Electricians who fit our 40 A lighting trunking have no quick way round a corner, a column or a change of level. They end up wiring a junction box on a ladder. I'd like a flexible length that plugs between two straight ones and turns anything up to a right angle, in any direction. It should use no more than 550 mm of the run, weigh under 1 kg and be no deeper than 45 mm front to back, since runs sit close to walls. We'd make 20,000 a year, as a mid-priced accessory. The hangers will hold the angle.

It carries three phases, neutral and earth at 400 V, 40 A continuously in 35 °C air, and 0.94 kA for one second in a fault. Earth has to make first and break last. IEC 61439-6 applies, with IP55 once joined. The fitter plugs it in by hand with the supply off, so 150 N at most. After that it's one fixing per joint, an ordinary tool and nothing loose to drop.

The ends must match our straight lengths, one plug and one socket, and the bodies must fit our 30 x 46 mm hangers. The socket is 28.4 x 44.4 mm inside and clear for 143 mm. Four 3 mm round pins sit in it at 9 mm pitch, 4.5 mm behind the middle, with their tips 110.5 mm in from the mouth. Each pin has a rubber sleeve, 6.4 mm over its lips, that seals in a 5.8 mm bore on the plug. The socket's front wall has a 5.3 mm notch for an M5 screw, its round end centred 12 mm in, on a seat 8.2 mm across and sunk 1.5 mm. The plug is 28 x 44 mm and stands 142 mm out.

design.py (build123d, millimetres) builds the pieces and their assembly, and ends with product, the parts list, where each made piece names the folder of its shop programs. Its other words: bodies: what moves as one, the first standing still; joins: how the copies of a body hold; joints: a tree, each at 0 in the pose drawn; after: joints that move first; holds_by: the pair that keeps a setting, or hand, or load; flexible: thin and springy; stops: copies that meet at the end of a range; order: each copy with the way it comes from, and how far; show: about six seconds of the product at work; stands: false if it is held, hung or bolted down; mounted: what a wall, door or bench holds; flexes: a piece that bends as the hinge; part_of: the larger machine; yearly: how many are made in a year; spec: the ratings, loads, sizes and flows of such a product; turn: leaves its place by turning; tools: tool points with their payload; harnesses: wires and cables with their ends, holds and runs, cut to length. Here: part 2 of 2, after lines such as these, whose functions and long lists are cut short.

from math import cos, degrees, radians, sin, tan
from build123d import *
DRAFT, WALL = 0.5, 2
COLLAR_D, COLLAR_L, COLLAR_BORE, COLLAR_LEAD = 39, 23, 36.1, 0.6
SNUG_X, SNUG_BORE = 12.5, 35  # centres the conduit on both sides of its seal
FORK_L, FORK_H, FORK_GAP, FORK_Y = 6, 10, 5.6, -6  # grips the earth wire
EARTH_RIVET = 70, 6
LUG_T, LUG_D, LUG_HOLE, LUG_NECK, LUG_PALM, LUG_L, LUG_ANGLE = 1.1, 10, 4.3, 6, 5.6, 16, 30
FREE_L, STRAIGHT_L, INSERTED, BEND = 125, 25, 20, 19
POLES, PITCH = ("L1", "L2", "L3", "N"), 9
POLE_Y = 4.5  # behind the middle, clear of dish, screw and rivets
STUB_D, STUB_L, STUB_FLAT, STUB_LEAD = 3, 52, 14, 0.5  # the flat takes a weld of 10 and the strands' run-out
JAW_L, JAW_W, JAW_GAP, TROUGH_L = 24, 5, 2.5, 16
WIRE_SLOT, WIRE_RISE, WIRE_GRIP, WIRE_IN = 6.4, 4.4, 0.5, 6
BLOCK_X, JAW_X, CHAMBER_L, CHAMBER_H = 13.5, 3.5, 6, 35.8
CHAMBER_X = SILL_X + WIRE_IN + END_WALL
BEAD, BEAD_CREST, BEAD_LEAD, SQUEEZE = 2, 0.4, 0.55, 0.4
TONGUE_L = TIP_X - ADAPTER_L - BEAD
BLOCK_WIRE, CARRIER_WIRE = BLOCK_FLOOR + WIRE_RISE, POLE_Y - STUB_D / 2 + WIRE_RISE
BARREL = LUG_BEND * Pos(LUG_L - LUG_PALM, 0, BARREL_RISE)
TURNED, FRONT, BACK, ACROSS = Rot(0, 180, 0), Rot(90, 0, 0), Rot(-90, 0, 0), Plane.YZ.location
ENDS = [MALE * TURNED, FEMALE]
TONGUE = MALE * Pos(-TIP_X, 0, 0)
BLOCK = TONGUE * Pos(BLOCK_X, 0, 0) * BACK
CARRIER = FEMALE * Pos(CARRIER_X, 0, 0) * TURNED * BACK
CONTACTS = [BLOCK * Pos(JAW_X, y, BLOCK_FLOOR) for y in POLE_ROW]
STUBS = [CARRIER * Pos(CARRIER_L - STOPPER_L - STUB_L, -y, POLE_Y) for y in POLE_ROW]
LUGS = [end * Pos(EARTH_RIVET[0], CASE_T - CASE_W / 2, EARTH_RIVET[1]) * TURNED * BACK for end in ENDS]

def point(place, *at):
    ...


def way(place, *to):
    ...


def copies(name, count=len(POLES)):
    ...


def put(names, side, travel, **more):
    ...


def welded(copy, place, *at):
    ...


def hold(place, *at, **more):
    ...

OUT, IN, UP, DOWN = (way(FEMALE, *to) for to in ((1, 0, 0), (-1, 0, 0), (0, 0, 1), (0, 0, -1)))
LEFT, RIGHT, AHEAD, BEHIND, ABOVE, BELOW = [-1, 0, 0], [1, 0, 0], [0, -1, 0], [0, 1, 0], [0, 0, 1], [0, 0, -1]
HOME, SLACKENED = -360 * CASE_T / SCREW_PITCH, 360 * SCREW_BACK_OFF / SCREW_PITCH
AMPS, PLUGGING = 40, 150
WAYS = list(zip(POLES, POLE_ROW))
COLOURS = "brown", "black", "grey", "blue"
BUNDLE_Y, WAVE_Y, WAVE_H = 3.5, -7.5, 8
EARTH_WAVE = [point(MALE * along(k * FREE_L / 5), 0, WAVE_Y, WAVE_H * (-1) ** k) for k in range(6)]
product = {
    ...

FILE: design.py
    "harnesses": [{
        "name": "Live", "after": "@block",
        # each end is where the insulation starts; the bare strands on trough and flat are left out
        "ends": {**{f"jaw_{net}": welded(f"Contact-{k + 1}", CONTACTS[k], JAW_L + TROUGH_L, 0, WIRE_RISE) for k, net in enumerate(POLES)},
                 **{f"stub_{net}": welded(f"Stub-{k + 1}", STUBS[k], STUB_L, 0, CARRIER_WIRE - POLE_Y) for k, net in enumerate(POLES)}},
        "holds": {**{f"block_{net}": hold(BLOCK, CHAMBER_X + CHAMBER_L / 2, y, BLOCK_WIRE, by="Block grommet-1") for net, y in WAYS},
                  **{f"tongue_{net}": hold(TONGUE * BACK, TONGUE_L + BEAD / 2, y, CARRIER_WIRE, by="Tongue grommet-1") for net, y in WAYS},
                  **{f"collar_{k}": hold(end, SNUG_X, BUNDLE_Y, 0) for k, end in enumerate(ENDS, 1)}},
        "runs": [*[[f"jaw_{net}", 9, f"block_{net}", 116, f"tongue_{net}", 69, "collar_1"] for net in POLES],
                 {"via": ["collar_1", FREE_L + 2 * SNUG_X, "collar_2"], "cover": "twisted"},  # one full turn, so that no wire is pulled in a bend
                 *[["collar_2", 71, f"stub_{net}"] for net in POLES]],  # the carrier's cover grips these ends
        "wires": [[net, f"jaw_{net}.1", f"stub_{net}.1", f"10 mm2 XLPE flex {colour}", AMPS] for net, colour in zip(POLES, COLOURS)],
    }, {
        "name": "Earth", "after": "Earth lug-2",  # cut 7.5 longer than its way, so that it is the last wire to go taut
        "ends": {f"lug_{k}": {"on": f"Earth washer-{k}", "drawn": f"Earth lug-{k}", "by": "ring M4",
                              "at": point(place * BARREL, 0, 0, 0), "out": way(place * BARREL, 1, 0, 0)} for k, place in enumerate(LUGS, 1)},
        "holds": {f"fork_{k}": hold(end, COLLAR_L + WALL + FORK_L / 2, FORK_Y, EARTH_RIVET[1], by=f"Adapter-{k}") for k, end in enumerate(ENDS, 1)},
        "runs": [["lug_1", 30, "fork_1", 186.5, *EARTH_WAVE, "fork_2", 30, "lug_2"]],
        "wires": [["PE", "lug_1.1", "lug_2.1", "10 mm2 XLPE flex green-yellow"]],
    }],
    # All five wires are terminated at both ends on the bench.
    "order": [
        {"put": ["Conduit-1"]},
        *[put([f"{name}-{k}"], side, 40) for k, side in ((1, LEFT), (2, OUT)) for name in ("Conduit seal", "Adapter", "Casing seal")],
        put(copies("Conduit retainer", 2), BEHIND, 30),
        put(copies("Earth washer", 2), AHEAD, 20),
        *[{"put": [f"Earth lug-{k}"], "turn": {"at": point(place, LUG_PALM, 0, 0), "axis": way(place, 0, -1, 0), "angle": 40},
           "path": [way(place * Rot(0, -40, 0), 17, 0, 0), way(place, -45, 0, 0)]} for k, place in enumerate(LUGS, 1)],
        put(["Tongue grommet-1"], LEFT, 20),  # the stubs are threaded through both grommets and the hose
        {"group": "carrier", "steps": [  # the hose is slid back along the wires meanwhile, and leaves 100 of them free
            {"put": ["Stub carrier-1"]}, put(["Casing seal-3"], IN, 20), put(copies("Stub"), IN, 60),
            put(["Carrier cover-1"], IN, 20), put(["Joint gasket-1"], OUT, 40)]},
        put(["@carrier"], OUT, 20),
        {"group": "block", "steps": [
            {"put": ["Contact block-1"]}, put(copies("Pressure clip"), BEHIND, 25), put([*copies("Contact"), "Block grommet-1"], BEHIND, 25),
            put(["Block cover-1"], BEHIND, 20)]},
        put(["@block"], LEFT, 20),
        put(["Long casing-1"], OUT, 90),
        put(["Short casing-1"], LEFT, 210),
        {"group": "tongue", "steps": [{"put": ["Tongue-1"]}, put(["Clinch nut-1"], BEHIND, 40), put(["Tongue back-1"], BEHIND, 20),
                                      put(["Locking screw-1"], AHEAD, 20)]},  # flared on a horn inside the tongue
        put(["@tongue"], LEFT, 190),  # a gauge in its mouth holds the block for the peg
        put(["Rivet-1", "Tongue rivet-1"], ABOVE, 20),
        put(["Rivet-2", "Tongue rivet-2", "Tongue rivet-3"], BELOW, 20),
        put(["Rivet-3"], UP, 20),
        put(["Rivet-4"], DOWN, 20),
        put([*copies("Earth rivet", 2), "Block peg-1", "Carrier peg-1", "Rating label-1", "Type label-1"], AHEAD, 20),
    ],
    "show": [{"move": {"lock": SLACKENED}, "seconds": 1}, {"move": {"bend.lean": 45}, "seconds": 1.2},
             {"move": {"bend.lean": 0, "bend.tilt": -55}, "seconds": 1.6}, {"move": {"bend.tilt": 0}, "seconds": 1.2},
             {"move": {"lock": 0}, "seconds": 1}],
    "stands": False, "mounted": ["Tongue-1"], "part_of": "busbar trunking run",  # the run holds both ends
    # IP55 is meant for the joined run. The breaker at the run's feed protects it.
    "spec": {"volts": 400, "amps": AMPS, "hz": 50, "ka": 0.94, "bil_kv": 4, "watts_lost": 7, "ip": 55, "grams": 830,
             "loads": [{"on": "Contact block-1", "newtons": PLUGGING, "way": RIGHT, "at": point(BLOCK, 0, 0, POLE_Y)},
                       {"on": "Stub carrier-1", "newtons": PLUGGING, "way": way(CARRIER, 1, 0, 0), "at": point(CARRIER, 0, 0, POLE_Y)},
                       {"joint": "lock", "newton_metres": 2}],
             "mates": [["Tongue-1", "trunking tongue 28x44"], ["Long casing-1", "trunking casing 30x46"]],
             "swap": {"pull": RIGHT, "grip": "Short casing-1", "release": "lock", "live": False, "tools": True}},
}
